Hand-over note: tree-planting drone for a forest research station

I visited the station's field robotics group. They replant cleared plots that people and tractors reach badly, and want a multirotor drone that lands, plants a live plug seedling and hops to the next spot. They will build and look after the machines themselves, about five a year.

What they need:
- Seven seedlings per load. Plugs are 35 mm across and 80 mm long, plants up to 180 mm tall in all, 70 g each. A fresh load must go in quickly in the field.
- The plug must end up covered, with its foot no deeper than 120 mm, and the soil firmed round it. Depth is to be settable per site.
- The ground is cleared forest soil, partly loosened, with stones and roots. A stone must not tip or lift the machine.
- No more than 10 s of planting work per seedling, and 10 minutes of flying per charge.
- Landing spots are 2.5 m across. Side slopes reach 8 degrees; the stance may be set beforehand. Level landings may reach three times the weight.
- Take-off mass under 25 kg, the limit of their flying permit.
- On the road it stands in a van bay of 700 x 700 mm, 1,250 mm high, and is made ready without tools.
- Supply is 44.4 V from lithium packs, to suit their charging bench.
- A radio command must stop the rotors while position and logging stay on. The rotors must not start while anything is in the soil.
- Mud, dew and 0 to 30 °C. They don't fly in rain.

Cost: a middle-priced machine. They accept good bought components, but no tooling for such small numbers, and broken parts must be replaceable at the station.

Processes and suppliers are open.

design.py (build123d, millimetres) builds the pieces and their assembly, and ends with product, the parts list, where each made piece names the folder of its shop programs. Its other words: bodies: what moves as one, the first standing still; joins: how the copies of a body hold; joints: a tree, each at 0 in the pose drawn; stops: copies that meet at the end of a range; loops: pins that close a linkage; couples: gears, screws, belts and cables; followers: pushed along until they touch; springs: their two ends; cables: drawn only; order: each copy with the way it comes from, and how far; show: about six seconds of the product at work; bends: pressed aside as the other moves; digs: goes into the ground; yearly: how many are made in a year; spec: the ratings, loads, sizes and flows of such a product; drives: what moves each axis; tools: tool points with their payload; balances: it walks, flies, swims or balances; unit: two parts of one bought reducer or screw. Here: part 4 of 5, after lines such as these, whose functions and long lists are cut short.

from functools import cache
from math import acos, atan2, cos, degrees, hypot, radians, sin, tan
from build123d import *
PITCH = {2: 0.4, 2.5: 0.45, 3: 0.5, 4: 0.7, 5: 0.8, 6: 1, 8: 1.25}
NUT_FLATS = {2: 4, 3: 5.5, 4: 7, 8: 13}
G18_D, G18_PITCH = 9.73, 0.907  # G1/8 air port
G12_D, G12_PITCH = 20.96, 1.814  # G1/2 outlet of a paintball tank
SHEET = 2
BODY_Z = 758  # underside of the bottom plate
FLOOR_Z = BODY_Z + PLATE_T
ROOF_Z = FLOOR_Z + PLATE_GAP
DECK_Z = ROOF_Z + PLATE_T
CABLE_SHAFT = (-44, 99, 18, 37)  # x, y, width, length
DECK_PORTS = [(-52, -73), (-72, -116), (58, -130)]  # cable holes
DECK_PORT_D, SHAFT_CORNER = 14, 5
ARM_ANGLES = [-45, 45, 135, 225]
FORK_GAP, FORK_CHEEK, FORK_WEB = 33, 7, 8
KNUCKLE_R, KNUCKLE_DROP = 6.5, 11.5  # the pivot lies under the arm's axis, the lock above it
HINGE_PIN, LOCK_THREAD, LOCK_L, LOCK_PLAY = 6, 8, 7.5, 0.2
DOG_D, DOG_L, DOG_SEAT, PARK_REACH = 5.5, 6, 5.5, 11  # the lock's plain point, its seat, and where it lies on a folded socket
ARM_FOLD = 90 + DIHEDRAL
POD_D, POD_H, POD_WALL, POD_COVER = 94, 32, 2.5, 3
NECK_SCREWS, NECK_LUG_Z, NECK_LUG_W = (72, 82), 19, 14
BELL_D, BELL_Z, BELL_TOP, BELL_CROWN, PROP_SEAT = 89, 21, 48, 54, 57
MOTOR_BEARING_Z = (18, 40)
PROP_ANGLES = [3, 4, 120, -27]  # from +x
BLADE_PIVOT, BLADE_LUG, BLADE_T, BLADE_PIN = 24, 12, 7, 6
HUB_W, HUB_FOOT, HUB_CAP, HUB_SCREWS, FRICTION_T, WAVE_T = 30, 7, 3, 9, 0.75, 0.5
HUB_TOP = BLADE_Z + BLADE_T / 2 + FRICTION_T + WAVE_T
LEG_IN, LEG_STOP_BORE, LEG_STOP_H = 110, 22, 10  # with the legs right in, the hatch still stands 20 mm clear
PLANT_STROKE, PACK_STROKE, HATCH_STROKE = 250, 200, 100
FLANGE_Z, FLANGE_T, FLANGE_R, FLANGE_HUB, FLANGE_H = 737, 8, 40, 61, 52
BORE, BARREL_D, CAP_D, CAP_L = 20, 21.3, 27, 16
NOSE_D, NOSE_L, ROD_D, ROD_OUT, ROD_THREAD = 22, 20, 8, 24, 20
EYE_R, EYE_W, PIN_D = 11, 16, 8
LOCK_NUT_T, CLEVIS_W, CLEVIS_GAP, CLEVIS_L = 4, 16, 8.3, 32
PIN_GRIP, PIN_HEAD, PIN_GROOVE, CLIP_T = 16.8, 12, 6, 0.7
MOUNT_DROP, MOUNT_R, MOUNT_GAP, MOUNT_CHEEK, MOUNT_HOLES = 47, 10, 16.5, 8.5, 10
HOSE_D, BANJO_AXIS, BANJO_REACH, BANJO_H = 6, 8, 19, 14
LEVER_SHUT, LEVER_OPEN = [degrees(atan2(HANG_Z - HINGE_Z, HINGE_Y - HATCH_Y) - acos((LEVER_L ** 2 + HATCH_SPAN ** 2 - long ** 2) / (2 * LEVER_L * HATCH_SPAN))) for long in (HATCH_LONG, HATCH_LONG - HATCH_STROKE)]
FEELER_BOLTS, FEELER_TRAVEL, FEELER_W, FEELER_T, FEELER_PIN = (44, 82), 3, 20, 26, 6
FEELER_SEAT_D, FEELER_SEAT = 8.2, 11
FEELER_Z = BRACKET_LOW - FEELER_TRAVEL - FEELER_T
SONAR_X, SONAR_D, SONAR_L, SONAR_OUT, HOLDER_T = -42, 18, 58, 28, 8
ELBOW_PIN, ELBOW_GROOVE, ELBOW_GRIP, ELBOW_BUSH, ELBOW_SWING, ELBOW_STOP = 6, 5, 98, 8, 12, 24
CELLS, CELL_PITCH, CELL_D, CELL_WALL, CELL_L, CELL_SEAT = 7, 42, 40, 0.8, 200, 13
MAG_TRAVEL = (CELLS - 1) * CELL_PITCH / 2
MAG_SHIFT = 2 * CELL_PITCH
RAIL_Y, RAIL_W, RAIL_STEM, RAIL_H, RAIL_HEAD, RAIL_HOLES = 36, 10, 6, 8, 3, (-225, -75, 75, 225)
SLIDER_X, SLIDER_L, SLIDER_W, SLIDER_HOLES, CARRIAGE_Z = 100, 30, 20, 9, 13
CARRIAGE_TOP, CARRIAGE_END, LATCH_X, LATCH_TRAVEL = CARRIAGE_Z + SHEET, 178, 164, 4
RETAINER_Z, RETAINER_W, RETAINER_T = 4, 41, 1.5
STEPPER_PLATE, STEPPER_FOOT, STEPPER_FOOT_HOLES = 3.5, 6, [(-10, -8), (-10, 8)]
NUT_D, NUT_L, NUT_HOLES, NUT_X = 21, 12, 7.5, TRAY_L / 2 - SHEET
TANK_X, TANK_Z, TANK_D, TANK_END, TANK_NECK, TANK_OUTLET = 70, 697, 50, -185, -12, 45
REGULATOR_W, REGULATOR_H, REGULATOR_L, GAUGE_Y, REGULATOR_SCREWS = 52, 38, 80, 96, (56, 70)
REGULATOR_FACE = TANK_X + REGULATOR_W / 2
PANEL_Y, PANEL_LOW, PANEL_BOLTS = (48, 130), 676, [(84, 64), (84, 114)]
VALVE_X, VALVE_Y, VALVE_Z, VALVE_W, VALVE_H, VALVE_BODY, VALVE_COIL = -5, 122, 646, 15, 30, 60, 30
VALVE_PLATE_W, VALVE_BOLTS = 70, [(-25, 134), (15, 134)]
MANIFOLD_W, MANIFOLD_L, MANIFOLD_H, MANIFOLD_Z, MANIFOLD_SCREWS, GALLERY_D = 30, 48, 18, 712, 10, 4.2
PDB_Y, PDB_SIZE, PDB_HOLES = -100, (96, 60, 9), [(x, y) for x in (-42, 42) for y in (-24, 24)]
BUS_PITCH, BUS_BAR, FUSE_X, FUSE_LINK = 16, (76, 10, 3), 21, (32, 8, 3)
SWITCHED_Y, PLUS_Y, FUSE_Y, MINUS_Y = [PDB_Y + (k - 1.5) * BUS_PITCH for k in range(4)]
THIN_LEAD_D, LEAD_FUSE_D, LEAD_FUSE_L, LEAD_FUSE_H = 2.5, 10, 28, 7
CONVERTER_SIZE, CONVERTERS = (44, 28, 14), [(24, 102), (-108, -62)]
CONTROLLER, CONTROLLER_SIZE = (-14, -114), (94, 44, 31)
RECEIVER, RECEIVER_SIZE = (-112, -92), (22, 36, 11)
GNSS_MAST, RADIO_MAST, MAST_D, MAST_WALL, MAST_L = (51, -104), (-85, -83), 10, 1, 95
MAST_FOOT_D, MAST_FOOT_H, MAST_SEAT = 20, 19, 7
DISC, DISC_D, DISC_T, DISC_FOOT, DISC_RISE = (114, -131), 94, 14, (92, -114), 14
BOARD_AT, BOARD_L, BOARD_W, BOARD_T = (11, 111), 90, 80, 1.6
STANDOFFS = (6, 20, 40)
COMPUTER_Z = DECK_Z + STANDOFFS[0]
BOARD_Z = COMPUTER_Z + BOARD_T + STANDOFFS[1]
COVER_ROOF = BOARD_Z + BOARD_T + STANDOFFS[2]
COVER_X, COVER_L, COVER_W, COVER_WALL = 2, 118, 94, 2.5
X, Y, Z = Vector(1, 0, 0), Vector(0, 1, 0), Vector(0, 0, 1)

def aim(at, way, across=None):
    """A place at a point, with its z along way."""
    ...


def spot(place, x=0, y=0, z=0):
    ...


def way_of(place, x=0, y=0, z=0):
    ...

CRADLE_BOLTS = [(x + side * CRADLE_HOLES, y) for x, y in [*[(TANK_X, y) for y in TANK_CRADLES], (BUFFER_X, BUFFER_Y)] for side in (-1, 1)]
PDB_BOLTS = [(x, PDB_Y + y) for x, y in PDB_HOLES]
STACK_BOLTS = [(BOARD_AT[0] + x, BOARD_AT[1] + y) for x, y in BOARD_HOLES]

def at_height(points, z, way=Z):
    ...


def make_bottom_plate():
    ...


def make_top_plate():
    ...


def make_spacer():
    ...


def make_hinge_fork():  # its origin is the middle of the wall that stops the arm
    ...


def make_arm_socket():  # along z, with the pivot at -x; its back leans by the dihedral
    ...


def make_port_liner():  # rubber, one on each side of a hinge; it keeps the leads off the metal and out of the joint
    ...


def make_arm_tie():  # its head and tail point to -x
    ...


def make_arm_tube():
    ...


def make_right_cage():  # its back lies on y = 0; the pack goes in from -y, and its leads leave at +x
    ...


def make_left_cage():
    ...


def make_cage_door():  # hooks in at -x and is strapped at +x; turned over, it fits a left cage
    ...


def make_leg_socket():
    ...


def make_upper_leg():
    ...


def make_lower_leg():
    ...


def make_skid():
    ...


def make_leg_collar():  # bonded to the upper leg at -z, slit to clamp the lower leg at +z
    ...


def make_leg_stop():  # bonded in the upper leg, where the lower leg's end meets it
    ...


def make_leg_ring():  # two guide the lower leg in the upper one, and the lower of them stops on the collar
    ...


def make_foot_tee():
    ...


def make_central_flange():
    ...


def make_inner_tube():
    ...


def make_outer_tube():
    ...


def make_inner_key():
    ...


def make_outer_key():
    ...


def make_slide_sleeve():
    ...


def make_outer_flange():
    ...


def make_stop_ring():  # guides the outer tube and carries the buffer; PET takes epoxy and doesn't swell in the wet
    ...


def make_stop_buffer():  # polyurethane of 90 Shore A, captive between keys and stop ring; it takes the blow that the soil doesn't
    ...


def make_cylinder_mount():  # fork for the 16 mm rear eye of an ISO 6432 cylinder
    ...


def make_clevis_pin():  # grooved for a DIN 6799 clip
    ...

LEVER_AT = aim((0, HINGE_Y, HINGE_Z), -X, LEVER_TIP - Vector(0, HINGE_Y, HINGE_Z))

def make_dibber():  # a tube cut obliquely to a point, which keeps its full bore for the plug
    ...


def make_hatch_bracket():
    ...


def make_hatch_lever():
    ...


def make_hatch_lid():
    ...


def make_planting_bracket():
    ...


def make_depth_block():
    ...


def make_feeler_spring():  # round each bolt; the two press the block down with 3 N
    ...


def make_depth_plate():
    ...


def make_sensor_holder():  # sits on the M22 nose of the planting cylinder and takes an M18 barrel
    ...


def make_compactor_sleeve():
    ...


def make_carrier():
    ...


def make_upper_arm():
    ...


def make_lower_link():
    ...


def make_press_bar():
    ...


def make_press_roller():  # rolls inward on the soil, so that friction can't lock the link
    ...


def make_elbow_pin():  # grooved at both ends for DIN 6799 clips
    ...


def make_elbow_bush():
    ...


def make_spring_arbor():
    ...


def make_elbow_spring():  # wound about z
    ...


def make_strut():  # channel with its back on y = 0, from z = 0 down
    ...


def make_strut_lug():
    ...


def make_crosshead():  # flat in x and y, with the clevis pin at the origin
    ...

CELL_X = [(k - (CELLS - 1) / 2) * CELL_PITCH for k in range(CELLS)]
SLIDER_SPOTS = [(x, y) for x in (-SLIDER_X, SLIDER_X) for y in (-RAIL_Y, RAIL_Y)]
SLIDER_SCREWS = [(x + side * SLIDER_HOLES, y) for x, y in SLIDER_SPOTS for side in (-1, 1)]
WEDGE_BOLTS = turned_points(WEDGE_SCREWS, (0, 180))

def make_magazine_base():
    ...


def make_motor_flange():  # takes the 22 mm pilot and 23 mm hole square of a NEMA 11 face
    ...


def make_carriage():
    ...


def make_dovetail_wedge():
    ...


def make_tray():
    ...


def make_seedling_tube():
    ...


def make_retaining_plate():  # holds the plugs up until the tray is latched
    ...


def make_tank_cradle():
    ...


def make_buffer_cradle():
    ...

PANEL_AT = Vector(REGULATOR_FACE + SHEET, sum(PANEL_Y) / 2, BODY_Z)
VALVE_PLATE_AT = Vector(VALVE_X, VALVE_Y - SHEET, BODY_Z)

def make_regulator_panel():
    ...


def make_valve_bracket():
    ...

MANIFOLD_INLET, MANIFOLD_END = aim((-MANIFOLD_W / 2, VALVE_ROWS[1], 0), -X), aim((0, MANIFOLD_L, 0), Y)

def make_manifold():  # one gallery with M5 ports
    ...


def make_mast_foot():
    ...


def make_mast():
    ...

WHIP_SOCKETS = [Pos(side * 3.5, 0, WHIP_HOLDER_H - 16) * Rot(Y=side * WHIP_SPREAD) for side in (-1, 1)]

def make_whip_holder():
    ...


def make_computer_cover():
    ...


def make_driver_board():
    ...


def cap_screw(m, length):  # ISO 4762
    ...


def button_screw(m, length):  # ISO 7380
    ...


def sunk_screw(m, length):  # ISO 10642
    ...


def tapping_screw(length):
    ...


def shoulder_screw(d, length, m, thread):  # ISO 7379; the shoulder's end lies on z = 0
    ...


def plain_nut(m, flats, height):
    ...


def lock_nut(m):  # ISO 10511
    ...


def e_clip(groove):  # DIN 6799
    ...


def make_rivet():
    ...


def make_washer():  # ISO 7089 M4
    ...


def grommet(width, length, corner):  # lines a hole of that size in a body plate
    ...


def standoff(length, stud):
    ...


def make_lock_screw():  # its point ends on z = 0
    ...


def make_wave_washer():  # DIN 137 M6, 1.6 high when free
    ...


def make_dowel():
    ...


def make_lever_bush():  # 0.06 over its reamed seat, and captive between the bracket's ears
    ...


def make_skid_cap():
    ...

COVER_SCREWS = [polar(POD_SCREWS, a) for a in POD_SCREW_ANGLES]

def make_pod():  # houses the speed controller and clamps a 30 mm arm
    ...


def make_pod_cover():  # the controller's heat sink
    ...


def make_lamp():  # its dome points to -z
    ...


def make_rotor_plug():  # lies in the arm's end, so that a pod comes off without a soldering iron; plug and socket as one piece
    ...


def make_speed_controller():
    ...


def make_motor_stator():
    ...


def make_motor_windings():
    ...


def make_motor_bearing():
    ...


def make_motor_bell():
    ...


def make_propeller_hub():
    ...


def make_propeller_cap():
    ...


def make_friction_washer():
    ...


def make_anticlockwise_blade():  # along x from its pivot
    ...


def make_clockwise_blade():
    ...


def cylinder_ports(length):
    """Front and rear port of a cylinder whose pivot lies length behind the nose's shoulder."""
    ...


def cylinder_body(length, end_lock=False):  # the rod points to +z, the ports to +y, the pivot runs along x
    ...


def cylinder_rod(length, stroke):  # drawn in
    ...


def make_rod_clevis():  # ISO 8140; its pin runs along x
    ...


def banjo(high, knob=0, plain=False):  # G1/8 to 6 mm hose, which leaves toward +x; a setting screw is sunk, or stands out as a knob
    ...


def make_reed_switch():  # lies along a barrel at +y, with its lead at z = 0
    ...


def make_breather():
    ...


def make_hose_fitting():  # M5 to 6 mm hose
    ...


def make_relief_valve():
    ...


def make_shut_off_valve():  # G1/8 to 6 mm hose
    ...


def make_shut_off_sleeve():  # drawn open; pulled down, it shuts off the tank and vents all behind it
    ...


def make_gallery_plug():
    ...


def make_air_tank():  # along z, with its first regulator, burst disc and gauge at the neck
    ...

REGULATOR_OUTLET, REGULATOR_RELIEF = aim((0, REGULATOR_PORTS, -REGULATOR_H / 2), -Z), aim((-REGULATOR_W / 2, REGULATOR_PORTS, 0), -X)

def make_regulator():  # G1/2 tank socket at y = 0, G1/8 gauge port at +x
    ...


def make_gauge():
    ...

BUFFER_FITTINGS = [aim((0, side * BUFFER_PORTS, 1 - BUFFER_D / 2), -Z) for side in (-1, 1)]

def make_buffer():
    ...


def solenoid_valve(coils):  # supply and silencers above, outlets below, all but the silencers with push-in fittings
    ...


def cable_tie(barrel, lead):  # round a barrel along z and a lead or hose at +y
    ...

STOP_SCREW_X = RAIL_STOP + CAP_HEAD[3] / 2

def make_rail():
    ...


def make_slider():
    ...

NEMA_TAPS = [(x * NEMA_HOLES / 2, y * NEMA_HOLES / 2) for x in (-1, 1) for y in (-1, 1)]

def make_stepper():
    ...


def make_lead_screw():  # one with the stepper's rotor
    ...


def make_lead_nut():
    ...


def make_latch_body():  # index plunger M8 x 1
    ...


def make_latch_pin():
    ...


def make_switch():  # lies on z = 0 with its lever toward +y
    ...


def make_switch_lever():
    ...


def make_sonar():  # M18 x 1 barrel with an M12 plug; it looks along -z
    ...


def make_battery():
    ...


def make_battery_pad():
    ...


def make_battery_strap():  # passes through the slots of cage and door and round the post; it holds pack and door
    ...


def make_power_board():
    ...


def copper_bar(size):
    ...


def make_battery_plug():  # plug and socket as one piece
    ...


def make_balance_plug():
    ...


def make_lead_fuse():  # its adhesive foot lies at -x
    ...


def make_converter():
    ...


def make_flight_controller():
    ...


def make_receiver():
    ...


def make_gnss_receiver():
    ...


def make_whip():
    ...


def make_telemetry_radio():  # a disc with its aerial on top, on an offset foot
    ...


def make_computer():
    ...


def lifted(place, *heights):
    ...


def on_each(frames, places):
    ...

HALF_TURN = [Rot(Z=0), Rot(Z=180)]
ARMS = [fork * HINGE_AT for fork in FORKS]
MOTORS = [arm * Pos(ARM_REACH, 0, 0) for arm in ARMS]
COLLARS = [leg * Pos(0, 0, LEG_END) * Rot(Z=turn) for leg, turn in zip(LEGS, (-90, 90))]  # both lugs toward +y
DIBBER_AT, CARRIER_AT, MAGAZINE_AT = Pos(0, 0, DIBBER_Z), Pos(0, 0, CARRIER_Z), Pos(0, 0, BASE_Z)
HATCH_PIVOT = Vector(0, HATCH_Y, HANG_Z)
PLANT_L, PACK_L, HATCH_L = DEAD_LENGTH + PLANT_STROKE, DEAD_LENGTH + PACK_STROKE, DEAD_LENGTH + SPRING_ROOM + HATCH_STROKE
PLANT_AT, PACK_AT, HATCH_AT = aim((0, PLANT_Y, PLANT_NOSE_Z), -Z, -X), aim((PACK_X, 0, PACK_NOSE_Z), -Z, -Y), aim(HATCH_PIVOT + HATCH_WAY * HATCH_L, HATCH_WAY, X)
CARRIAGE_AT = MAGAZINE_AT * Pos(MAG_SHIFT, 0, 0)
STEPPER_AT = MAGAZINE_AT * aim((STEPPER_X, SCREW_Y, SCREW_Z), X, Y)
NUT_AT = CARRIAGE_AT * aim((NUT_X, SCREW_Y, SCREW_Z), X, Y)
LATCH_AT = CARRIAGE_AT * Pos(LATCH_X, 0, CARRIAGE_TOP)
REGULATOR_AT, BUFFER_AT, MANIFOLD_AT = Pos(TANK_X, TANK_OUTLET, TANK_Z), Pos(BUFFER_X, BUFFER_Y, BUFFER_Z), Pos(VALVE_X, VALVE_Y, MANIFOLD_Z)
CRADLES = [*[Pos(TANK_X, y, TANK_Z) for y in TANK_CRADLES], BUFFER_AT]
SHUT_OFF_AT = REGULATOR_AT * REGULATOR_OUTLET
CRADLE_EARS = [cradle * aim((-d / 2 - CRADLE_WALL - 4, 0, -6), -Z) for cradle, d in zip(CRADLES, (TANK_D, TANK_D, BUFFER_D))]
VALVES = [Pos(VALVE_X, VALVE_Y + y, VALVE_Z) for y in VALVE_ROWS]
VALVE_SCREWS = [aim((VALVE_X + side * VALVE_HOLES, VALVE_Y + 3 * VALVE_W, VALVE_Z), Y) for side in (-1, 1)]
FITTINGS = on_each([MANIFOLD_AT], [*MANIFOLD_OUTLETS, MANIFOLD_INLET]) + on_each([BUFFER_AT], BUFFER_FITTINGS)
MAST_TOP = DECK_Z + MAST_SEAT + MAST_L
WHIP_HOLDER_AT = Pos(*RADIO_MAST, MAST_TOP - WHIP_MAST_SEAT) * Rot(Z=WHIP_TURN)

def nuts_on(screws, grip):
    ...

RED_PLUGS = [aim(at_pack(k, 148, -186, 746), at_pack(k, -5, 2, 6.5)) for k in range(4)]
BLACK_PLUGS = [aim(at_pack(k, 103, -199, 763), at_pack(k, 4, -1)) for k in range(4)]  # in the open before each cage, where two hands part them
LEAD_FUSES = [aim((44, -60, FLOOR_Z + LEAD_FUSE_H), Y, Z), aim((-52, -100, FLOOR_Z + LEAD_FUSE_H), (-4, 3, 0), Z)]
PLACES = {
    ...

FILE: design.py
    "Stepper screw": on_each([STEPPER_AT], at_height(NEMA_TAPS, STEPPER_PLATE)),
    "Lead nut": [NUT_AT],
    "Lead nut screw": on_each([NUT_AT], at_height([(-NUT_HOLES, 0), (NUT_HOLES, 0)], SHEET)),
    **{name: [CARRIAGE_AT] for name in ("Carriage", "Tray")},
    "Slider": [CARRIAGE_AT * Pos(x, y, 0) for x, y in SLIDER_SPOTS],
    "Slider screw": on_each([CARRIAGE_AT], at_height(SLIDER_SCREWS, CARRIAGE_TOP)),
    "Dovetail wedge": on_each(lifted(CARRIAGE_AT, CARRIAGE_TOP), HALF_TURN),
    "Wedge screw": on_each([CARRIAGE_AT], at_height(WEDGE_BOLTS, CARRIAGE_Z, -Z)),
    **{name: [LATCH_AT] for name in ("Latch body", "Latch pin")},
    "Latch nut": nuts_on([LATCH_AT], SHEET),
    "Seedling tube": [CARRIAGE_AT * Pos(x, 0, CELL_SEAT) for x in CELL_X],
    "Retaining plate": lifted(CARRIAGE_AT, RETAINER_Z),

    "Air tank": [aim((TANK_X, TANK_END, TANK_Z), Y, X)],
    "Tank cradle": CRADLES[:2],
    "Buffer cradle": CRADLES[2:],
    "Cradle screw": at_height(CRADLE_BOLTS, FLOOR_Z),
    "Cradle clamp screw": CRADLE_EARS,
    "Cradle clamp nut": nuts_on(CRADLE_EARS, 12),
    "Regulator": [REGULATOR_AT],
    "Regulator panel": [Pos(PANEL_AT)],
    "Regulator screw": [aim((PANEL_AT.X, y, TANK_Z + z), X) for y, z in zip(REGULATOR_SCREWS, (14, -14))],
    "Gauge": [aim((REGULATOR_FACE, GAUGE_Y, TANK_Z), X)],
    "Buffer": [BUFFER_AT],
    "Valve bracket": [Pos(VALVE_PLATE_AT)],
    "Air bracket bolt": at_height(PANEL_BOLTS + VALVE_BOLTS, FLOOR_Z),
    "Air bracket nut": at_height(PANEL_BOLTS + VALVE_BOLTS, BODY_Z - SHEET, -Z),
    "Double valve": VALVES[:2],
    "Hatch valve": VALVES[2:],
    "Valve screw": VALVE_SCREWS,
    "Valve nut": nuts_on(VALVE_SCREWS, 3 * VALVE_W + SHEET),
    "Manifold": [MANIFOLD_AT],
    "Manifold screw": [MANIFOLD_AT * aim((side * MANIFOLD_SCREWS, -SHEET, 0), -Y) for side in (-1, 1)],
    "Hose fitting": FITTINGS,
    "Gallery plug": [MANIFOLD_AT * MANIFOLD_END],
    "Relief valve": [REGULATOR_AT * REGULATOR_RELIEF],
    **{name: [SHUT_OFF_AT] for name in ("Shut-off valve", "Shut-off sleeve")},

    "Power board": [Pos(0, PDB_Y, FLOOR_Z)],
    "Bus bar": at_height([(0, y) for y in (SWITCHED_Y, PLUS_Y, MINUS_Y)], FLOOR_Z + PDB_SIZE[2]),
    "Main fuse": at_height([(FUSE_X, FUSE_Y), (-FUSE_X, FUSE_Y)], FLOOR_Z + PDB_SIZE[2]),
    "Lead fuse": LEAD_FUSES,
    "Grommet": at_height(DECK_PORTS, ROOF_Z),
    "Edge grommet": [Pos(*CABLE_SHAFT[:2], z) for z in (BODY_Z, ROOF_Z)],
    "Red plug": RED_PLUGS,
    "Black plug": BLACK_PLUGS,
    "Board screw": at_height(PDB_BOLTS, BODY_Z, -Z) + at_height(STACK_BOLTS, ROOF_Z, -Z) + at_height(STACK_BOLTS, COVER_ROOF + COVER_WALL),
    "Valve converter": [Pos(*CONVERTERS[0], FLOOR_Z)],
    "Logic converter": [Pos(*CONVERTERS[1], FLOOR_Z)],
    "Flight controller": [Pos(*CONTROLLER, DECK_Z)],
    "Receiver": [Pos(*RECEIVER, DECK_Z)],
    "Telemetry radio": [Pos(*DISC_FOOT, DECK_Z)],
    "Mast foot": at_height([GNSS_MAST, RADIO_MAST], DECK_Z),
    "Mast screw": at_height([GNSS_MAST, RADIO_MAST], ROOF_Z, -Z),
    "Mast": at_height([GNSS_MAST, RADIO_MAST], DECK_Z + MAST_SEAT),
    "GNSS receiver": [Pos(*GNSS_MAST, MAST_TOP)],
    "Whip holder": [WHIP_HOLDER_AT],
    "Whip": on_each([WHIP_HOLDER_AT], WHIP_SOCKETS),
    "Lower standoff": at_height(STACK_BOLTS, DECK_Z),
    "Computer": [Pos(*BOARD_AT, COMPUTER_Z)],
    "Middle standoff": at_height(STACK_BOLTS, COMPUTER_Z + BOARD_T),
    "Driver board": [Pos(*BOARD_AT, BOARD_Z)],
    "Upper standoff": at_height(STACK_BOLTS, BOARD_Z + BOARD_T),
    "Computer cover": [Pos(*BOARD_AT, DECK_Z)],
}


def placed(name, piece):
    return [place * piece for place in PLACES[name]]


if __name__ == "__main__":
    assembly = Compound(children=[
        *placed("Bottom plate", make_bottom_plate()),  # Bottom plate
        *placed("Top plate", make_top_plate()),  # Top plate
        *placed("Spacer", make_spacer()),  # Spacer
        *placed("Hinge fork", make_hinge_fork()),  # Hinge fork
        *placed("Fork screw", button_screw(4, 12)),  # Fork screw
        *placed("Arm pivot", shoulder_screw(HINGE_PIN, FORK_CHEEK + FORK_GAP, 5, 9.5)),  # Arm pivot
        *placed("Arm lock", make_lock_screw()),  # Arm lock
        *placed("Arm socket", make_arm_socket()),  # Arm socket
        *placed("Arm tube", make_arm_tube()),  # Arm tube
        *placed("Port liner", make_port_liner()),  # Port liner
        *placed("Arm tie", make_arm_tie()),  # Arm tie
        *placed("Rotor plug", make_rotor_plug()),  # Rotor plug
        *placed("Pod", make_pod()),  # Pod
        *placed("Pod cover", make_pod_cover()),  # Pod cover
        *placed("Lamp", make_lamp()),  # Lamp
        *placed("Speed controller", make_speed_controller()),  # Speed controller
        *placed("Motor stator", make_motor_stator()),  # Motor stator
        *placed("Motor windings", make_motor_windings()),  # Motor windings
        *placed("Motor bearing", make_motor_bearing()),  # Motor bearing
        *placed("Pod screw", cap_screw(3, 16)),  # Pod screw
        *placed("Pod cover screw", button_screw(2.5, 8)),  # Pod cover screw
        *placed("Motor bell", make_motor_bell()),  # Motor bell
        *placed("Propeller hub", make_propeller_hub()),  # Propeller hub
        *placed("Propeller cap", make_propeller_cap()),  # Propeller cap
        *placed("Hub screw", cap_screw(4, 25)),  # Hub screw
        *placed("Blade bolt", shoulder_screw(BLADE_PIN, HUB_TOP + HUB_CAP - PROP_SEAT - HUB_FOOT, 5, 9.5)),  # Blade bolt
        *placed("Wave washer", make_wave_washer()),  # Wave washer
        *placed("Friction washer", make_friction_washer()),  # Friction washer
        *placed("Anticlockwise blade", make_anticlockwise_blade()),  # Anticlockwise blade
        *placed("Clockwise blade", make_clockwise_blade()),  # Clockwise blade
        *placed("Right cage", make_right_cage()),  # Right cage
        *placed("Left cage", make_left_cage()),  # Left cage
        *placed("Cage door", make_cage_door()),  # Cage door
        *placed("Cage bolt", cap_screw(4, 55)),  # Cage bolt

        *placed("Cage nut", lock_nut(4)),  # Cage nut
        *placed("Battery", make_battery()),  # Battery
        *placed("Battery pad", make_battery_pad()),  # Battery pad
        *placed("Battery strap", make_battery_strap()),  # Battery strap
        *placed("Balance plug", make_balance_plug()),  # Balance plug
        *placed("Leg socket", make_leg_socket()),  # Leg socket
        *placed("Leg washer", make_washer()),  # Leg washer
        *placed("Leg screw", cap_screw(4, 20)),  # Leg screw
        *placed("Upper leg", make_upper_leg()),  # Upper leg
        *placed("Leg collar", make_leg_collar()),  # Leg collar
        *placed("Collar screw", cap_screw(4, 16)),  # Collar screw
        *placed("Leg stop", make_leg_stop()),  # Leg stop
        *placed("Lower leg", make_lower_leg()),  # Lower leg
        *placed("Leg ring", make_leg_ring()),  # Leg ring
        *placed("Foot tee", make_foot_tee()),  # Foot tee
        *placed("Skid", make_skid()),  # Skid
        *placed("Skid cap", make_skid_cap()),  # Skid cap
        *placed("Central flange", make_central_flange()),  # Central flange
        *placed("Lower flange screw", button_screw(4, 10)),  # Lower flange screw
        *placed("Upper flange screw", sunk_screw(4, 10)),  # Upper flange screw
        *placed("Inner tube", make_inner_tube()),  # Inner tube
        *placed("Inner key", make_inner_key()),  # Inner key
        *placed("Stop ring", make_stop_ring()),  # Stop ring
        *placed("Stop buffer", make_stop_buffer()),  # Stop buffer
        *placed("Outer flange", make_outer_flange()),  # Outer flange
        *placed("Slide sleeve", make_slide_sleeve()),  # Slide sleeve
        *placed("Sleeve screw", cap_screw(3, 16)),  # Sleeve screw
        *placed("Outer tube", make_outer_tube()),  # Outer tube
        *placed("Outer key", make_outer_key()),  # Outer key
        *placed("Cylinder mount", make_cylinder_mount()),  # Cylinder mount
        *placed("Mount screw", cap_screw(5, 12)),  # Mount screw
        *placed("Hanger screw", cap_screw(5, 16)),  # Hanger screw
        *placed("Mount pin", shoulder_screw(PIN_D, MOUNT_CHEEK + MOUNT_GAP, 6, 11)),  # Mount pin
        *placed("Planting cylinder", cylinder_body(PLANT_L, end_lock=True)),  # Planting cylinder
        *placed("Compactor cylinder", cylinder_body(PACK_L)),  # Compactor cylinder
        *placed("Hatch cylinder", cylinder_body(HATCH_L)),  # Hatch cylinder
        *placed("Planting rod", cylinder_rod(PLANT_L, PLANT_STROKE)),  # Planting rod
        *placed("Compactor rod", cylinder_rod(PACK_L, PACK_STROKE)),  # Compactor rod
        *placed("Hatch rod", cylinder_rod(HATCH_L, HATCH_STROKE)),  # Hatch rod
        *placed("Rod nut", plain_nut(8, NUT_FLATS[8], LOCK_NUT_T)),  # Rod nut
        *placed("Rod clevis", make_rod_clevis()),  # Rod clevis
        *placed("Clevis pin", make_clevis_pin()),  # Clevis pin
        *placed("Clevis clip", e_clip(PIN_GROOVE)),  # Clevis clip
        *placed("Banjo fitting", banjo(BANJO_H)),  # Banjo fitting
        *placed("Plain banjo", banjo(BANJO_H, plain=True)),  # Plain banjo
        *placed("Pressure reducer", banjo(BANJO_H + 8, knob=8)),  # Pressure reducer
        *placed("Compactor reducer", banjo(BANJO_H + 8, knob=8)),  # Compactor reducer
        *placed("Hatch throttle", banjo(BANJO_H, knob=12)),  # Hatch throttle
        *placed("Reed switch", make_reed_switch()),  # Reed switch
        *placed("Reed tie", cable_tie(BARREL_D, THIN_LEAD_D)),  # Reed tie
        *placed("Breather", make_breather()),  # Breather
        *placed("Hose tie", cable_tie(BARREL_D, HOSE_D)),  # Hose tie
        *placed("Hub tie", cable_tie(FLANGE_HUB, THIN_LEAD_D)),  # Hub tie
        *placed("Sensor holder", make_sensor_holder()),  # Sensor holder
        *placed("Nose nut", plain_nut(NOSE_D, 32, 11)),  # Nose nut
        *placed("Sonar", make_sonar()),  # Sonar
        *placed("Sonar nut", plain_nut(SONAR_D, 24, 4)),  # Sonar nut
        *placed("Dibber", make_dibber()),  # Dibber
        *placed("Hatch bracket", make_hatch_bracket()),  # Hatch bracket
        *placed("Planting bracket", make_planting_bracket()),  # Planting bracket
        *placed("Depth plate", make_depth_plate()),  # Depth plate
        *placed("Dowel", make_dowel()),  # Dowel
        *placed("Bracket screw", cap_screw(4, 12)),  # Bracket screw
        *placed("Hatch lever", make_hatch_lever()),  # Hatch lever
        *placed("Lever bush", make_lever_bush()),  # Lever bush
        *placed("Hatch lid", make_hatch_lid()),  # Hatch lid
        *placed("Lid screw", button_screw(4, 10)),  # Lid screw
        *placed("Depth block", make_depth_block()),  # Depth block
        *placed("Depth bolt", shoulder_screw(FEELER_PIN, FEELER_SEAT + FEELER_TRAVEL + FEELER_T, 5, 9.5)),  # Depth bolt
        *placed("Feeler spring", make_feeler_spring()),  # Feeler spring
        *placed("Setting screw", cap_screw(4, 12)),  # Setting screw
        *placed("Switch", make_switch()),  # Switch
        *placed("Switch lever", make_switch_lever()),  # Switch lever
        *placed("Depth switch screw", cap_screw(2, 12)),  # Depth switch screw
        *placed("Carrier", make_carrier()),  # Carrier
        *placed("Compactor sleeve", make_compactor_sleeve()),  # Compactor sleeve
        *placed("Carrier screw", button_screw(3, 10)),  # Carrier screw
        *placed("Upper arm", make_upper_arm()),  # Upper arm
        *placed("Lower link", make_lower_link()),  # Lower link
        *placed("Rivet", make_rivet()),  # Rivet
        *placed("Elbow pin", make_elbow_pin()),  # Elbow pin
        *placed("Elbow clip", e_clip(ELBOW_GROOVE)),  # Elbow clip
        *placed("Elbow bush", make_elbow_bush()),  # Elbow bush
        *placed("Spring arbor", make_spring_arbor()),  # Spring arbor
        *placed("Elbow spring", make_elbow_spring()),  # Elbow spring
        *placed("Press bar", make_press_bar()),  # Press bar
        *placed("Press roller", make_press_roller()),  # Press roller
        *placed("Press bar screw", button_screw(4, 10)),  # Press bar screw
        *placed("Strut", make_strut()),  # Strut
        *placed("Strut lug", make_strut_lug()),  # Strut lug
        *placed("Lug screw", button_screw(4, 10)),  # Lug screw
        *placed("Strut screw", button_screw(3, 8)),  # Strut screw
        *placed("Crosshead", make_crosshead()),  # Crosshead
        *placed("Magazine base", make_magazine_base()),  # Magazine base
        *placed("Base screw", sunk_screw(4, 16)),  # Base screw
        *placed("Rail", make_rail()),  # Rail
        *placed("Rail screw", sunk_screw(3, 10)),  # Rail screw
        *placed("Stop screw", cap_screw(3, 6)),  # Stop screw
        *placed("Home switch screw", cap_screw(2, 12)),  # Home switch screw
        *placed("Home switch nut", plain_nut(2, NUT_FLATS[2], 1.6)),  # Home switch nut
        *placed("Motor flange", make_motor_flange()),  # Motor flange
        *placed("Stepper", make_stepper()),  # Stepper
        *placed("Lead screw", make_lead_screw()),  # Lead screw
        *placed("Stepper screw", cap_screw(2.5, 6)),  # Stepper screw
        *placed("Lead nut", make_lead_nut()),  # Lead nut
        *placed("Lead nut screw", cap_screw(2.5, 8)),  # Lead nut screw
        *placed("Carriage", make_carriage()),  # Carriage
        *placed("Tray", make_tray()),  # Tray
        *placed("Slider", make_slider()),  # Slider
        *placed("Slider screw", button_screw(3, 6)),  # Slider screw
        *placed("Dovetail wedge", make_dovetail_wedge()),  # Dovetail wedge
        *placed("Wedge screw", tapping_screw(9.5)),  # Wedge screw
        *placed("Latch body", make_latch_body()),  # Latch body
        *placed("Latch pin", make_latch_pin()),  # Latch pin
        *placed("Latch nut", plain_nut(8, NUT_FLATS[8], LOCK_NUT_T)),  # Latch nut
        *placed("Seedling tube", make_seedling_tube()),  # Seedling tube
        *placed("Retaining plate", make_retaining_plate()),  # Retaining plate
        *placed("Air tank", make_air_tank()),  # Air tank
        *placed("Tank cradle", make_tank_cradle()),  # Tank cradle
        *placed("Buffer cradle", make_buffer_cradle()),  # Buffer cradle
        *placed("Cradle screw", tapping_screw(13)),  # Cradle screw
        *placed("Cradle clamp screw", cap_screw(3, 20)),  # Cradle clamp screw
        *placed("Cradle clamp nut", lock_nut(3)),  # Cradle clamp nut
        *placed("Regulator", make_regulator()),  # Regulator
        *placed("Regulator panel", make_regulator_panel()),  # Regulator panel
        *placed("Regulator screw", button_screw(4, 10)),  # Regulator screw
        *placed("Gauge", make_gauge()),  # Gauge
        *placed("Buffer", make_buffer()),  # Buffer
        *placed("Valve bracket", make_valve_bracket()),  # Valve bracket
        *placed("Air bracket bolt", cap_screw(4, 12)),  # Air bracket bolt
        *placed("Air bracket nut", lock_nut(4)),  # Air bracket nut
        *placed("Double valve", solenoid_valve(2)),  # Double valve
        *placed("Hatch valve", solenoid_valve(1)),  # Hatch valve
        *placed("Valve screw", cap_screw(3, 55)),  # Valve screw
        *placed("Valve nut", lock_nut(3)),  # Valve nut
        *placed("Manifold", make_manifold()),  # Manifold
        *placed("Manifold screw", button_screw(3, 8)),  # Manifold screw
        *placed("Hose fitting", make_hose_fitting()),  # Hose fitting
        *placed("Relief valve", make_relief_valve()),  # Relief valve
        *placed("Gallery plug", make_gallery_plug()),  # Gallery plug
        *placed("Shut-off valve", make_shut_off_valve()),  # Shut-off valve
        *placed("Shut-off sleeve", make_shut_off_sleeve()),  # Shut-off sleeve
        *placed("Power board", make_power_board()),  # Power board
        *placed("Bus bar", copper_bar(BUS_BAR)),  # Bus bar
        *placed("Main fuse", copper_bar(FUSE_LINK)),  # Main fuse
        *placed("Lead fuse", make_lead_fuse()),  # Lead fuse
        *placed("Grommet", grommet(DECK_PORT_D, DECK_PORT_D, 0)),  # Grommet
        *placed("Edge grommet", grommet(*CABLE_SHAFT[2:], SHAFT_CORNER)),  # Edge grommet
        *placed("Red plug", make_battery_plug()),  # Red plug
        *placed("Black plug", make_battery_plug()),  # Black plug
        *placed("Board screw", button_screw(3, 8)),  # Board screw
        *placed("Valve converter", make_converter()),  # Valve converter
        *placed("Logic converter", make_converter()),  # Logic converter
        *placed("Flight controller", make_flight_controller()),  # Flight controller
        *placed("Receiver", make_receiver()),  # Receiver
        *placed("Telemetry radio", make_telemetry_radio()),  # Telemetry radio
        *placed("Mast foot", make_mast_foot()),  # Mast foot
        *placed("Mast screw", button_screw(4, 12)),  # Mast screw
        *placed("Mast", make_mast()),  # Mast
        *placed("GNSS receiver", make_gnss_receiver()),  # GNSS receiver
        *placed("Whip holder", make_whip_holder()),  # Whip holder
        *placed("Whip", make_whip()),  # Whip
        *placed("Lower standoff", standoff(STANDOFFS[0], 6)),  # Lower standoff
        *placed("Computer", make_computer()),  # Computer
        *placed("Middle standoff", standoff(STANDOFFS[1], 6)),  # Middle standoff
        *placed("Driver board", make_driver_board()),  # Driver board
        *placed("Upper standoff", standoff(STANDOFFS[2], 0)),  # Upper standoff
        *placed("Computer cover", make_computer_cover()),  # Computer cover
    ])


# ======== The product

def xyz(point):
    return [round(c, 3) + 0 for c in Vector(point)]


def these(name, *numbers):
    return [f"{name}-{n}" for n in numbers]


def all_of(*names):
    return [f"{name}-{n + 1}" for name in names for n in range(len(PLACES[name]))]


def share(k, count, *names):
    """The k-th of count equal shares of each name's copies."""
    return [copy for name in names for each in [len(PLACES[name]) // count] for copy in all_of(name)[k * each:(k + 1) * each]]


def place_of(copy):
    name, number = copy.rsplit("-", 1)
    return PLACES[name][int(number) - 1]


# ---- Pieces

def made(material, finish, *names):
    return {name: {"folder": name.lower().replace(" ", "_"), "material": material, "finish": finish} for name in names}


def unit(what, material, finish, grams, *threads):
    return {"bought": what, "material": material, "finish": finish, "grams": grams, **({"threads": [t for row in threads for t in row]} if threads else {})}


def threaded(male, d, length, places=(Location(),), pitch=None):
    """Threads that run down the z of each place."""
    return [{"male": male, "d": d, "pitch": pitch or PITCH[d], "from": xyz(spot(place)), "to": xyz(spot(place, z=-length))} for place in places]


def air_cylinder(name, rod, what, length, stroke, grams, rod_grams, *nose):
    what = f"air cylinder ISO 6432, {what}, {BORE} x {stroke}, magnetic piston, 10 bar"
    ports = threaded(False, G18_D, 6, [aim((0, CAP_D / 2, z), Y) for z in cylinder_ports(length)], G18_PITCH)
    return {name: unit(what, "stainless steel 304", "stainless steel", grams, ports, *nose),
            rod: unit(what, "stainless steel 304", "chrome", rod_grams, threaded(True, ROD_D, ROD_THREAD, [Pos(0, 0, ROD_OUT + ROD_THREAD)]))}


# Screws without a lock nut that go into metal are set with medium thread locker.
STANDARD = {
    "ISO4762 M2x12": ["Depth switch screw", "Home switch screw"],
    "ISO4762 M2.5x6": ["Stepper screw"],
    "ISO4762 M2.5x8": ["Lead nut screw"],
    "ISO4762 M3x6": ["Stop screw"],
    "ISO4762 M3x16": ["Pod screw", "Sleeve screw"],
    "ISO4762 M3x20": ["Cradle clamp screw"],
    "ISO4762 M3x55": ["Valve screw"],
    "ISO4762 M4x12": ["Bracket screw", "Air bracket bolt", "Setting screw"],
    "ISO4762 M4x16": ["Collar screw"],
    "ISO4762 M4x20": ["Leg screw"],
    "ISO4762 M4x25": ["Hub screw"],
    "ISO4762 M4x55": ["Cage bolt"],
    "ISO4762 M5x12": ["Mount screw"],
    "ISO4762 M5x16": ["Hanger screw"],
    "ISO7380 M2.5x8": ["Pod cover screw"],
    "ISO7380 M3x6": ["Slider screw"],
    "ISO7380 M3x8": ["Strut screw", "Manifold screw", "Board screw"],
    "ISO7380 M3x10": ["Carrier screw"],
    "ISO7380 M4x10": ["Lower flange screw", "Lid screw", "Press bar screw", "Lug screw", "Regulator screw"],
    "ISO7380 M4x12": ["Fork screw", "Mast screw"],
    "ISO10642 M3x10": ["Rail screw"],
    "ISO10642 M4x10": ["Upper flange screw"],
    "ISO10642 M4x16": ["Base screw"],
    "TAPPING 2.9x9.5": ["Wedge screw"],
    "TAPPING 2.9x13": ["Cradle screw"],
    "ISO4032 M2": ["Home switch nut"],
    "ISO4035 M8": ["Rod nut"],
    "ISO4035 M8x1": ["Latch nut"],
    "ISO10511 M3": ["Cradle clamp nut", "Valve nut"],
    "ISO10511 M4": ["Cage nut", "Air bracket nut"],
    "ISO7089 M4": ["Leg washer"],
    "DIN6799 5": ["Elbow clip"],
    "DIN6799 6": ["Clevis clip"],
    "ISO2338 4x6": ["Dowel"],
    "RIVET 3x3.5": ["Rivet"],
}
ALUMINIUM, STEEL, BLACK, SLATE = "aluminium 6061-T6", "alloy steel 42CrMo4", "#17181b plastic", "#2a3340 paint"
PROPULSION = "propulsion set, brushless outrunner motor 100 rpm/V with 80 A 12S speed controller in a pod for 30 mm tube"
PROPELLER = "folding carbon propeller 775 mm with hub"
LEAD_SCREW = "NEMA 11 stepper motor 0.67 A with 5 x 4 lead screw and nut"
GUIDE = "miniature polymer linear guide, aluminium rail and sliders"
MICROSWITCH = "sealed subminiature lever microswitch IP67, 5 V 0.1 A"
SHUT_OFF = "hand slide valve 3/2, G1/8 to 6 mm, 10 bar, which vents its outlet when shut"
DISTRIBUTION = "power distribution board 60 V 2 x 200 A with two 125 A fuses and remote cut-off, coated in silicone"
PLUG = "7 mm bullet plug and socket 150 A, keyed by polarity"
LATCH = "index plunger M8x1, 4 mm spring pin"
M5_STUD, G18_STUD = threaded(True, 5, 4), threaded(True, G18_D, 5, pitch=G18_PITCH)
POST_FOOT = threaded(False, 3, 5, [Rot(X=180)])

PIECES = {
    **made("phenolic laminate", BLACK, "Bottom plate", "Top plate"),
    **made("phenolic laminate", "#b9bcc0 plastic", "Magazine base"),
    **made(ALUMINIUM, "#141518 anodised", "Hinge fork", "Arm socket", "Arm tube", "Upper leg", "Leg collar", "Lower leg", "Skid", "Inner tube", "Outer tube", "Dibber", "Mast", "Mast foot"),
    **made(ALUMINIUM, "aluminium", "Spacer", "Leg ring", "Leg stop", "Central flange", "Outer flange", "Cylinder mount", "Hatch bracket", "Hatch lever", "Planting bracket", "Depth block", "Press bar", "Strut", "Strut lug", "Crosshead", "Motor flange", "Manifold"),
    **made("aluminium 5052-H32", "aluminium", "Carrier", "Upper arm", "Lower link", "Depth plate", "Carriage", "Regulator panel", "Valve bracket"),
    **made("stainless steel 420", "blackened steel", "Hatch lid"),
    **made("stainless steel 304", "stainless steel", "Clevis pin", "Elbow pin", "Feeler spring"),
    **made("stainless spring steel 301", "stainless steel", "Elbow spring"),
    **made("acetal (POM)", "white plastic", "Slide sleeve", "Compactor sleeve", "Elbow bush", "Spring arbor", "Retaining plate"),
    **made("acetal (POM)", BLACK, "Press roller"),
    **made("PET", "white plastic", "Stop ring"),
    **made("TPU", "black rubber", "Stop buffer"),
    **made("PVC", "white plastic", "Seedling tube"),
    **made("PA12", BLACK, "Right cage", "Left cage", "Cage door", "Foot tee", "Sensor holder", "Tank cradle", "Buffer cradle", "Whip holder"),
    **made("PA12", "#c8261c plastic", "Leg socket"),
    **made("PA12", "white plastic", "Tray"),
    **made("PA12", "#c9ccd0 plastic", "Computer cover"),
    **made("ASA", "white plastic", "Dovetail wedge"),
    **made("FR4", "green plastic", "Driver board"),
    **{name: {"bought": standard} for standard, names in STANDARD.items() for name in names},

    "Arm pivot": unit("shoulder screw ISO 7379, 6 x 40, M5", STEEL, "blackened steel", 12, threaded(True, 5, 9.5)),
    "Mount pin": unit("shoulder screw ISO 7379, 8 x 25, M6", STEEL, "blackened steel", 17, threaded(True, 6, 11)),
    "Depth bolt": unit("shoulder screw ISO 7379, 6 x 40, M5, stainless", "stainless steel 304", "stainless steel", 12, threaded(True, 5, 9.5)),
    "Blade bolt": unit("shoulder screw ISO 7379, 6 x 12, M5", STEEL, "blackened steel", 6, threaded(True, 5, 9.5)),
    "Arm lock": unit("knurled thumb screw M8 with hardened dog point, class 8.8", STEEL, "blackened steel", 28, threaded(True, LOCK_THREAD, LOCK_L, [Pos(0, 0, DOG_L + LOCK_L)])),
    "Port liner": unit("rubber sleeve for a 14 mm hole", "rubber EPDM", "black rubber", 0.5),
    "Arm tie": {**unit("cable tie 7.6 mm", "PA6", BLACK, 2), "flexible": True},
    "Rotor plug": unit("keyed plug and socket, two poles of 90 A and a signal pair", "PA6", "#e0b820 plastic", 16),
    "Skid cap": unit("rubber ferrule for 20 mm tube", "rubber EPDM", "black rubber", 8),
    "Inner key": unit("pultruded carbon rod 1.5 mm", "carbon fibre", BLACK, 1),
    "Outer key": unit("pultruded carbon rod 1.5 mm", "carbon fibre", BLACK, 1),
    "Lever bush": unit("wrapped plain bush ISO 3547, 8 x 10 x 8, stainless with PTFE lining", "stainless steel 304", "stainless steel", 1.7),

    "Pod": unit(PROPULSION, ALUMINIUM, SLATE, 135, threaded(False, 3, NECK_LUG_W / 2 - 0.8, [aim((-x, -0.8, NECK_LUG_Z), Y) for x in NECK_SCREWS]),
                threaded(False, 2.5, 7, at_height(COVER_SCREWS, POD_COVER - POD_H / 2, -Z))),
    "Pod cover": unit(PROPULSION, ALUMINIUM, SLATE, 45),
    "Lamp": unit(PROPULSION, "PC", "#2fe070 plastic", 0.3),
    "Speed controller": unit(PROPULSION, "FR4", "green plastic", 65),
    "Motor stator": unit(PROPULSION, "electrical steel M270-35A", "#20242b paint", 265),
    "Motor windings": unit(PROPULSION, "copper", "copper", 145),
    "Motor bearing": unit(PROPULSION, "bearing steel 100Cr6", "steel", 10),
    "Motor bell": unit(PROPULSION, ALUMINIUM, SLATE, 250, threaded(False, 4, 9.5, [Pos(0, side * HUB_SCREWS, PROP_SEAT) for side in (-1, 1)])),
    "Propeller hub": unit(PROPELLER, ALUMINIUM, "#141518 paint", 30, threaded(False, 5, HUB_FOOT, [Pos(side * BLADE_PIVOT, 0, PROP_SEAT + HUB_FOOT) for side in (-1, 1)])),
    "Propeller cap": unit(PROPELLER, ALUMINIUM, "#141518 paint", 13),
    "Friction washer": unit(PROPELLER, "PTFE", "white plastic", 0.7),
    "Wave washer": unit(PROPELLER, "spring steel", "blackened steel", 0.3),
    "Anticlockwise blade": unit(PROPELLER, "carbon fibre", BLACK, 68),
    "Clockwise blade": unit(PROPELLER, "carbon fibre", BLACK, 68),

    **air_cylinder("Planting cylinder", "Planting rod", "double-acting, with adjustable end cushions and rear end lock", PLANT_L, PLANT_STROKE, 260, 140, threaded(True, NOSE_D, NOSE_L, [Pos(0, 0, NOSE_L)], 1.5)),
    **air_cylinder("Compactor cylinder", "Compactor rod", "double-acting, with adjustable end cushions", PACK_L, PACK_STROKE, 237, 122),
    **air_cylinder("Hatch cylinder", "Hatch rod", "single-acting, extended by its spring", HATCH_L, HATCH_STROKE, 190, 95),
    "Rod clevis": unit("rod clevis ISO 8140, M8", "free-cutting steel 11SMnPb30", "zinc steel", 36, threaded(False, ROD_D, CLEVIS_L / 2, [Pos(0, 0, CLEVIS_L / 2)])),
    "Nose nut": unit("cylinder nose nut M22x1.5", ALUMINIUM, "aluminium", 14, threaded(False, NOSE_D, 11, [Pos(0, 0, 11)], 1.5)),
    "Banjo fitting": unit("push-in banjo fitting G1/8 to 6 mm with one-way exhaust throttle", "brass C360", "nickel", 14, G18_STUD),
    "Plain banjo": unit("push-in banjo fitting G1/8 to 6 mm", "brass C360", "nickel", 13, G18_STUD),
    "Hatch throttle": unit("push-in banjo fitting G1/8 to 6 mm with one-way exhaust throttle and knob", "brass C360", "nickel", 16, G18_STUD),
    "Pressure reducer": unit("push-in banjo fitting G1/8 to 6 mm with pressure reducer, locked at 3 bar, and one-way exhaust throttle", "brass C360", "nickel", 28, G18_STUD),
    "Compactor reducer": unit("push-in banjo fitting G1/8 to 6 mm with pressure reducer, locked at 4.5 bar, and one-way exhaust throttle", "brass C360", "nickel", 28, G18_STUD),
    "Reed switch": unit("reed switch for round cylinders 5 V 0.1 A, IP67", "PA6", BLACK, 2),
    "Reed tie": {**unit("cable tie 3.6 mm", "PA6", BLACK, 0.4), "flexible": True},
    "Breather": unit("sintered breather G1/8", "brass C360", "brass", 4, G18_STUD),
    "Hose fitting": unit("push-in fitting M5 to 6 mm", "brass C360", "nickel", 4, M5_STUD),
    "Gallery plug": unit("blanking plug M5 with seal", "brass C360", "nickel", 2, M5_STUD),
    "Relief valve": unit("relief valve G1/8, 8 bar, 5 mm seat", "brass C360", "brass", 22, threaded(True, G18_D, 6, pitch=G18_PITCH)),
    "Shut-off valve": unit(SHUT_OFF, "brass C360", "nickel", 30, threaded(True, G18_D, 6, pitch=G18_PITCH)),
    "Shut-off sleeve": unit(SHUT_OFF, ALUMINIUM, "#2f6fc0 anodised", 9),
    "Hose tie": {**unit("cable tie 3.6 mm", "PA6", BLACK, 0.4), "flexible": True},
    "Hub tie": {**unit("cable tie 3.6 mm", "PA6", BLACK, 0.8), "flexible": True},
    "Grommet": unit("rubber grommet for a 14 mm hole in 4 mm plate", "rubber EPDM", "black rubber", 1),
    "Edge grommet": unit("rubber edge grommet for 4 mm plate", "rubber EPDM", "black rubber", 1.5),
    # The tank's aluminium liner is wrapped in carbon
    "Air tank": unit("paintball air tank 0.25 L 300 bar with regulator, gauge, fill nipple and burst discs", ALUMINIUM, "#141518 paint", 480, threaded(True, G12_D, 10, [Pos(0, 0, TANK_OUTLET - TANK_END + 10)], G12_PITCH)),
    "Regulator": unit("low-pressure air regulator, G1/2 tank socket, 1.5 mm seat, set to 7 bar", ALUMINIUM, "aluminium", 330, threaded(False, G12_D, 12, [aim((0, 0, 0), -Y)], G12_PITCH),
                      threaded(False, G18_D, 9, [aim((REGULATOR_W / 2, GAUGE_Y - TANK_OUTLET, 0), X)], G18_PITCH), threaded(False, G18_D, 7, [REGULATOR_OUTLET, REGULATOR_RELIEF], G18_PITCH),
                      threaded(False, 4, 10, [aim((REGULATOR_W / 2, y - TANK_OUTLET, z), X) for y, z in zip(REGULATOR_SCREWS, (14, -14))])),
    "Gauge": unit("pressure gauge 40 mm, G1/8, 10 bar", "ABS", BLACK, 50, threaded(True, G18_D, 8, pitch=G18_PITCH)),
    "Buffer": unit("air reservoir 0.1 L 16 bar", ALUMINIUM, "aluminium", 150, threaded(False, 5, 6, BUFFER_FITTINGS)),
    "Double valve": unit("pilot solenoid valve 5/3, exhaust centre, 24 V 2 W", ALUMINIUM, "#c9ccd0 plastic", 125),
    "Hatch valve": unit("solenoid valve 3/2, 24 V 2 W", ALUMINIUM, "#c9ccd0 plastic", 85),

    "Rail": unit(GUIDE, ALUMINIUM, "aluminium", 78, threaded(False, 3, RAIL_H, [Pos(x, 0, RAIL_H) for x in (*RAIL_HOLES, STOP_SCREW_X)])),
    "Slider": unit(GUIDE, "acetal (POM)", BLACK, 7, threaded(False, 3, CARRIAGE_Z - RAIL_H, [Pos(side * SLIDER_HOLES, 0, CARRIAGE_Z) for side in (-1, 1)])),
    "Stepper": unit(LEAD_SCREW, "electrical steel M270-35A", "#20242b paint", 90, threaded(False, 2.5, 3, at_height(NEMA_TAPS, 0))),
    "Lead screw": unit(LEAD_SCREW, "stainless steel 303", "stainless steel", 65),
    "Lead nut": unit(LEAD_SCREW, "acetal (POM)", "white plastic", 5, threaded(False, 2.5, 8, at_height([(-NUT_HOLES, 0), (NUT_HOLES, 0)], 0))),
    "Latch body": unit(LATCH, "stainless steel 303", "stainless steel", 4, threaded(True, 8, 6.5, pitch=1)),
    "Latch pin": unit(LATCH, "stainless steel 303", BLACK, 4),
    "Switch": unit(MICROSWITCH, "PBT-GF30", BLACK, 1.5),
    "Switch lever": unit(MICROSWITCH, "stainless spring steel 301", "stainless steel", 0.2),
    "Sonar": unit("ultrasonic distance sensor M18, 24 V 0.6 W, 0 to 5 V output", "PBT-GF30", "nickel", 30, threaded(True, SONAR_D, SONAR_L, [Pos(0, 0, SONAR_L - SONAR_OUT)], 1)),
    "Sonar nut": unit("sensor nut M18x1", "brass C360", "nickel", 8, threaded(False, SONAR_D, 4, [Pos(0, 0, 4)], 1)),

    "Battery": unit("lithium-polymer pack 6S 22.2 V 10 Ah 30C with balance lead, protection and thermistor", "PVC", "#d5d8dc plastic", 1400),
    "Battery pad": unit("self-adhesive foam pad faced with slick film", "foam", "black rubber", 0.2),
    "Battery strap": {**unit("hook-and-loop strap 16 mm", "fabric", BLACK, 3), "flexible": True},
    "Balance plug": unit("balance plug, 7 poles at 2.5 mm", "PA6", "white plastic", 1),
    "Red plug": unit(PLUG, "PA6", "#d8232e plastic", 14),
    "Black plug": unit(PLUG, "PA6", BLACK, 14),
    "Power board": unit(DISTRIBUTION, "FR4", "green plastic", 70, threaded(False, 3, 6, at_height(PDB_HOLES, 0, -Z))),
    "Bus bar": unit(DISTRIBUTION, "copper", "copper", 20),
    "Main fuse": unit(DISTRIBUTION, "copper", "copper", 7),
    "Lead fuse": unit("fuse 5 A 58 V in a sealed in-line holder with adhesive foot", "PA6", BLACK, 5),
    "Valve converter": unit("step-down converter 60 V to 24 V 2 A", ALUMINIUM, "aluminium", 30),
    "Logic converter": unit("step-down converter 60 V to 5 V 6 A", ALUMINIUM, "aluminium", 30),
    "Flight controller": unit("flight controller 5 V 2.5 W on a damping pad", "ABS", BLACK, 75),
    "Receiver": unit("radio control receiver 5 V 0.5 W", "ABS", BLACK, 12),
    "Telemetry radio": unit("telemetry radio 5 V 2 W with disc antenna", "ABS", BLACK, 70),
    "GNSS receiver": unit("satellite receiver with compass 5 V 0.6 W", "ABS", BLACK, 50),
    "Whip": unit("whip antenna in a plastic sleeve", "PA6", "white plastic", 3),
    "Computer": unit("single-board computer 5 V 10 W with heat sink", "FR4", "green plastic", 75),
    "Lower standoff": unit("hexagon standoff M3 x 6, male and female", "brass C360", "brass", 1.4, POST_FOOT, threaded(True, 3, 6, [Pos(0, 0, STANDOFFS[0] + 6)])),
    "Middle standoff": unit("hexagon standoff M3 x 20, male and female", ALUMINIUM, "aluminium", 1.5, POST_FOOT, threaded(True, 3, 6, [Pos(0, 0, STANDOFFS[1] + 6)])),
    "Upper standoff": unit("hexagon standoff M3 x 40, female", ALUMINIUM, "aluminium", 2.6, POST_FOOT, threaded(False, 3, 7, [Pos(0, 0, STANDOFFS[2])])),
}

# ---- Bodies and joints

MOTOR_SET = ("Pod", "Pod cover", "Lamp", "Speed controller", "Motor stator", "Motor windings", "Motor bearing")
PROPELLER_SET = ("Propeller hub", "Propeller cap", "Friction washer", "Wave washer")
BLADES = [share(k // 2, 2, "Clockwise blade" if k % 2 else "Anticlockwise blade") for k in range(4)]
BODIES = {
    "frame": ["Bottom plate-1"],
    **{f"lock {k + 1}": share(k, 4, "Arm lock") for k in range(4)},
    **{f"arm {k + 1}": share(k, 4, "Arm socket", "Arm tube", "Arm tie", "Rotor plug", "Pod screw", "Pod cover screw", *MOTOR_SET) + these("Port liner", 2 * k + 2) for k in range(4)},
    **{f"rotor {k + 1}": share(k, 4, "Motor bell", "Hub screw", "Blade bolt", *PROPELLER_SET) for k in range(4)},
    **{f"blade {k + 1}{letter}": [blade] for k in range(4) for letter, blade in zip("ab", BLADES[k])},
    **{f"foot {k + 1}": share(k, 2, "Lower leg", "Leg ring", "Foot tee", "Skid", "Skid cap") for k in range(2)},
    "planter": [*all_of("Outer flange", "Slide sleeve", "Sleeve screw", "Outer tube", "Outer key", "Hanger screw", "Compactor cylinder", "Planting rod", "Dibber", "Dowel", "Hatch bracket", "Planting bracket", "Bracket screw", "Depth bolt", "Feeler spring", "Depth switch screw", "Hub tie", "Banjo fitting", "Compactor reducer"),
                *these("Cylinder mount", 2, 3), *these("Mount pin", 2, 3), *these("Clevis pin", 1, 4), *these("Clevis clip", 1, 4), "Rod nut-1", "Rod clevis-1", "Switch-1", "Hose tie-4", "Reed switch-2", "Reed tie-2"],
    "hatch": all_of("Hatch lever", "Lever bush", "Hatch lid", "Lid screw"),
    "hatch cylinder": [*all_of("Hatch cylinder", "Breather", "Hatch throttle"), *these("Hose tie", 1, 2, 3), "Reed switch-3", "Reed tie-3"],
    "hatch rod": ["Hatch rod-1", "Rod nut-3", "Rod clevis-3", "Clevis pin-3", "Clevis clip-3"],
    "feeler": all_of("Depth block", "Depth plate", "Setting screw"),
    "depth lever": ["Switch lever-1"],
    "compactor": [*all_of("Carrier", "Compactor sleeve", "Carrier screw", "Upper arm", "Rivet", "Elbow pin", "Elbow clip", "Spring arbor", "Elbow spring", "Strut", "Strut lug", "Lug screw", "Strut screw", "Crosshead", "Compactor rod"),
                  "Rod nut-2", "Rod clevis-2", "Clevis pin-2", "Clevis clip-2"],
    **{f"link {k + 1}": share(k, 2, "Lower link", "Elbow bush", "Press bar", "Press bar screw") for k in range(2)},
    **{f"roller {k + 1}": share(k, 2, "Press roller") for k in range(2)},
    "carriage": all_of("Carriage", "Slider", "Slider screw", "Dovetail wedge", "Wedge screw", "Lead nut", "Lead nut screw", "Latch body", "Latch nut"),
    "lead screw": ["Lead screw-1"],
    "latch": ["Latch pin-1"],
    "tray": all_of("Tray", "Seedling tube"),
    "retainer": ["Retaining plate-1"],
    "home lever": ["Switch lever-2"],
    "shut-off": ["Shut-off sleeve-1"],
}


def joint(name, kind, on, moves, place, span=None, **more):
    """A joint about, or along, the z of a place."""
    return {"name": name, "type": kind, "on": on, "moves": moves, "at": xyz(spot(place)), "axis": [round(c, 6) + 0 for c in way_of(place, z=1)], **({"range": [round(v, 2) for v in span]} if span else {}), **more}


def stop(name, at, *between):
    return {"joint": name, "at": round(at, 2), "between": list(between)}


def spin(k):
    return -1 if k % 2 else 1


HATCH_SWING = LEVER_OPEN - LEVER_SHUT
MAG_RANGE = (-MAG_TRAVEL - MAG_SHIFT, MAG_TRAVEL - MAG_SHIFT)
JOINTS = [
    # Each lock is a screw in the fork. Its plain point stands in a seat of the socket and clamps that against the far cheek; in flight, thrust holds the arm on its stop.
    # Moved to the fork's second hole, its point lies on the back of the folded socket and keeps the arm down.
    *[joint(f"arm lock {k + 1}", "screw", "frame", f"lock {k + 1}", PLACES["Arm lock"][k], (0, 360 * LOCK_L / PITCH[LOCK_THREAD]), pitch=PITCH[LOCK_THREAD], comes_out=True) for k in range(4)],
    *[joint(f"arm fold {k + 1}", "hinge", "frame", f"arm {k + 1}", ARMS[k] * aim((0, 0, -KNUCKLE_DROP), Y), (0, ARM_FOLD), holds_by=[f"Arm lock-{k + 1}", f"Arm socket-{k + 1}"],
            after={f"arm lock {k + 1}": 360 * (DOG_SEAT + 0.5) / PITCH[LOCK_THREAD], f"rotor {k + 1}": spin(k) * ((ARM_ANGLES[k] - PROP_ANGLES[k]) % 180 - 90)}) for k in range(4)],
    *[joint(f"rotor {k + 1}", "hinge", f"arm {k + 1}", f"rotor {k + 1}", MOTORS[k] * aim((0, 0, MOTOR_BEARING_Z[1]), spin(k) * Z)) for k in range(4)],
    *[joint(f"blade fold {k + 1}{letter}", "hinge", f"rotor {k + 1}", f"blade {k + 1}{letter}", place_of(blade), (-90, 90), holds_by=[f"Friction washer-{4 * k + 2 * n + 1}", blade]) for k in range(4) for n, (letter, blade) in enumerate(zip("ab", BLADES[k]))],
    *[joint(f"leg {k + 1}", "slide", "frame", f"foot {k + 1}", COLLARS[k], (-LEG_IN, 0), holds_by=[f"Leg collar-{k + 1}", f"Lower leg-{k + 1}"]) for k in range(2)],
    joint("plant", "slide", "frame", "planter", aim((0, 0, FLANGE_Z), -Z), (0, PLANT_STROKE)),
    joint("hatch", "hinge", "planter", "hatch", LEVER_AT, (0, HATCH_SWING)),
    joint("hatch cylinder swing", "hinge", "planter", "hatch cylinder", aim(HATCH_PIVOT, X)),
    joint("hatch stroke", "slide", "hatch cylinder", "hatch rod", HATCH_AT, (-HATCH_STROKE, 0)),
    joint("feeler", "slide", "planter", "feeler", DIBBER_AT * Pos(0, FEELER_BOLTS[0], FEELER_Z), (0, FEELER_TRAVEL)),
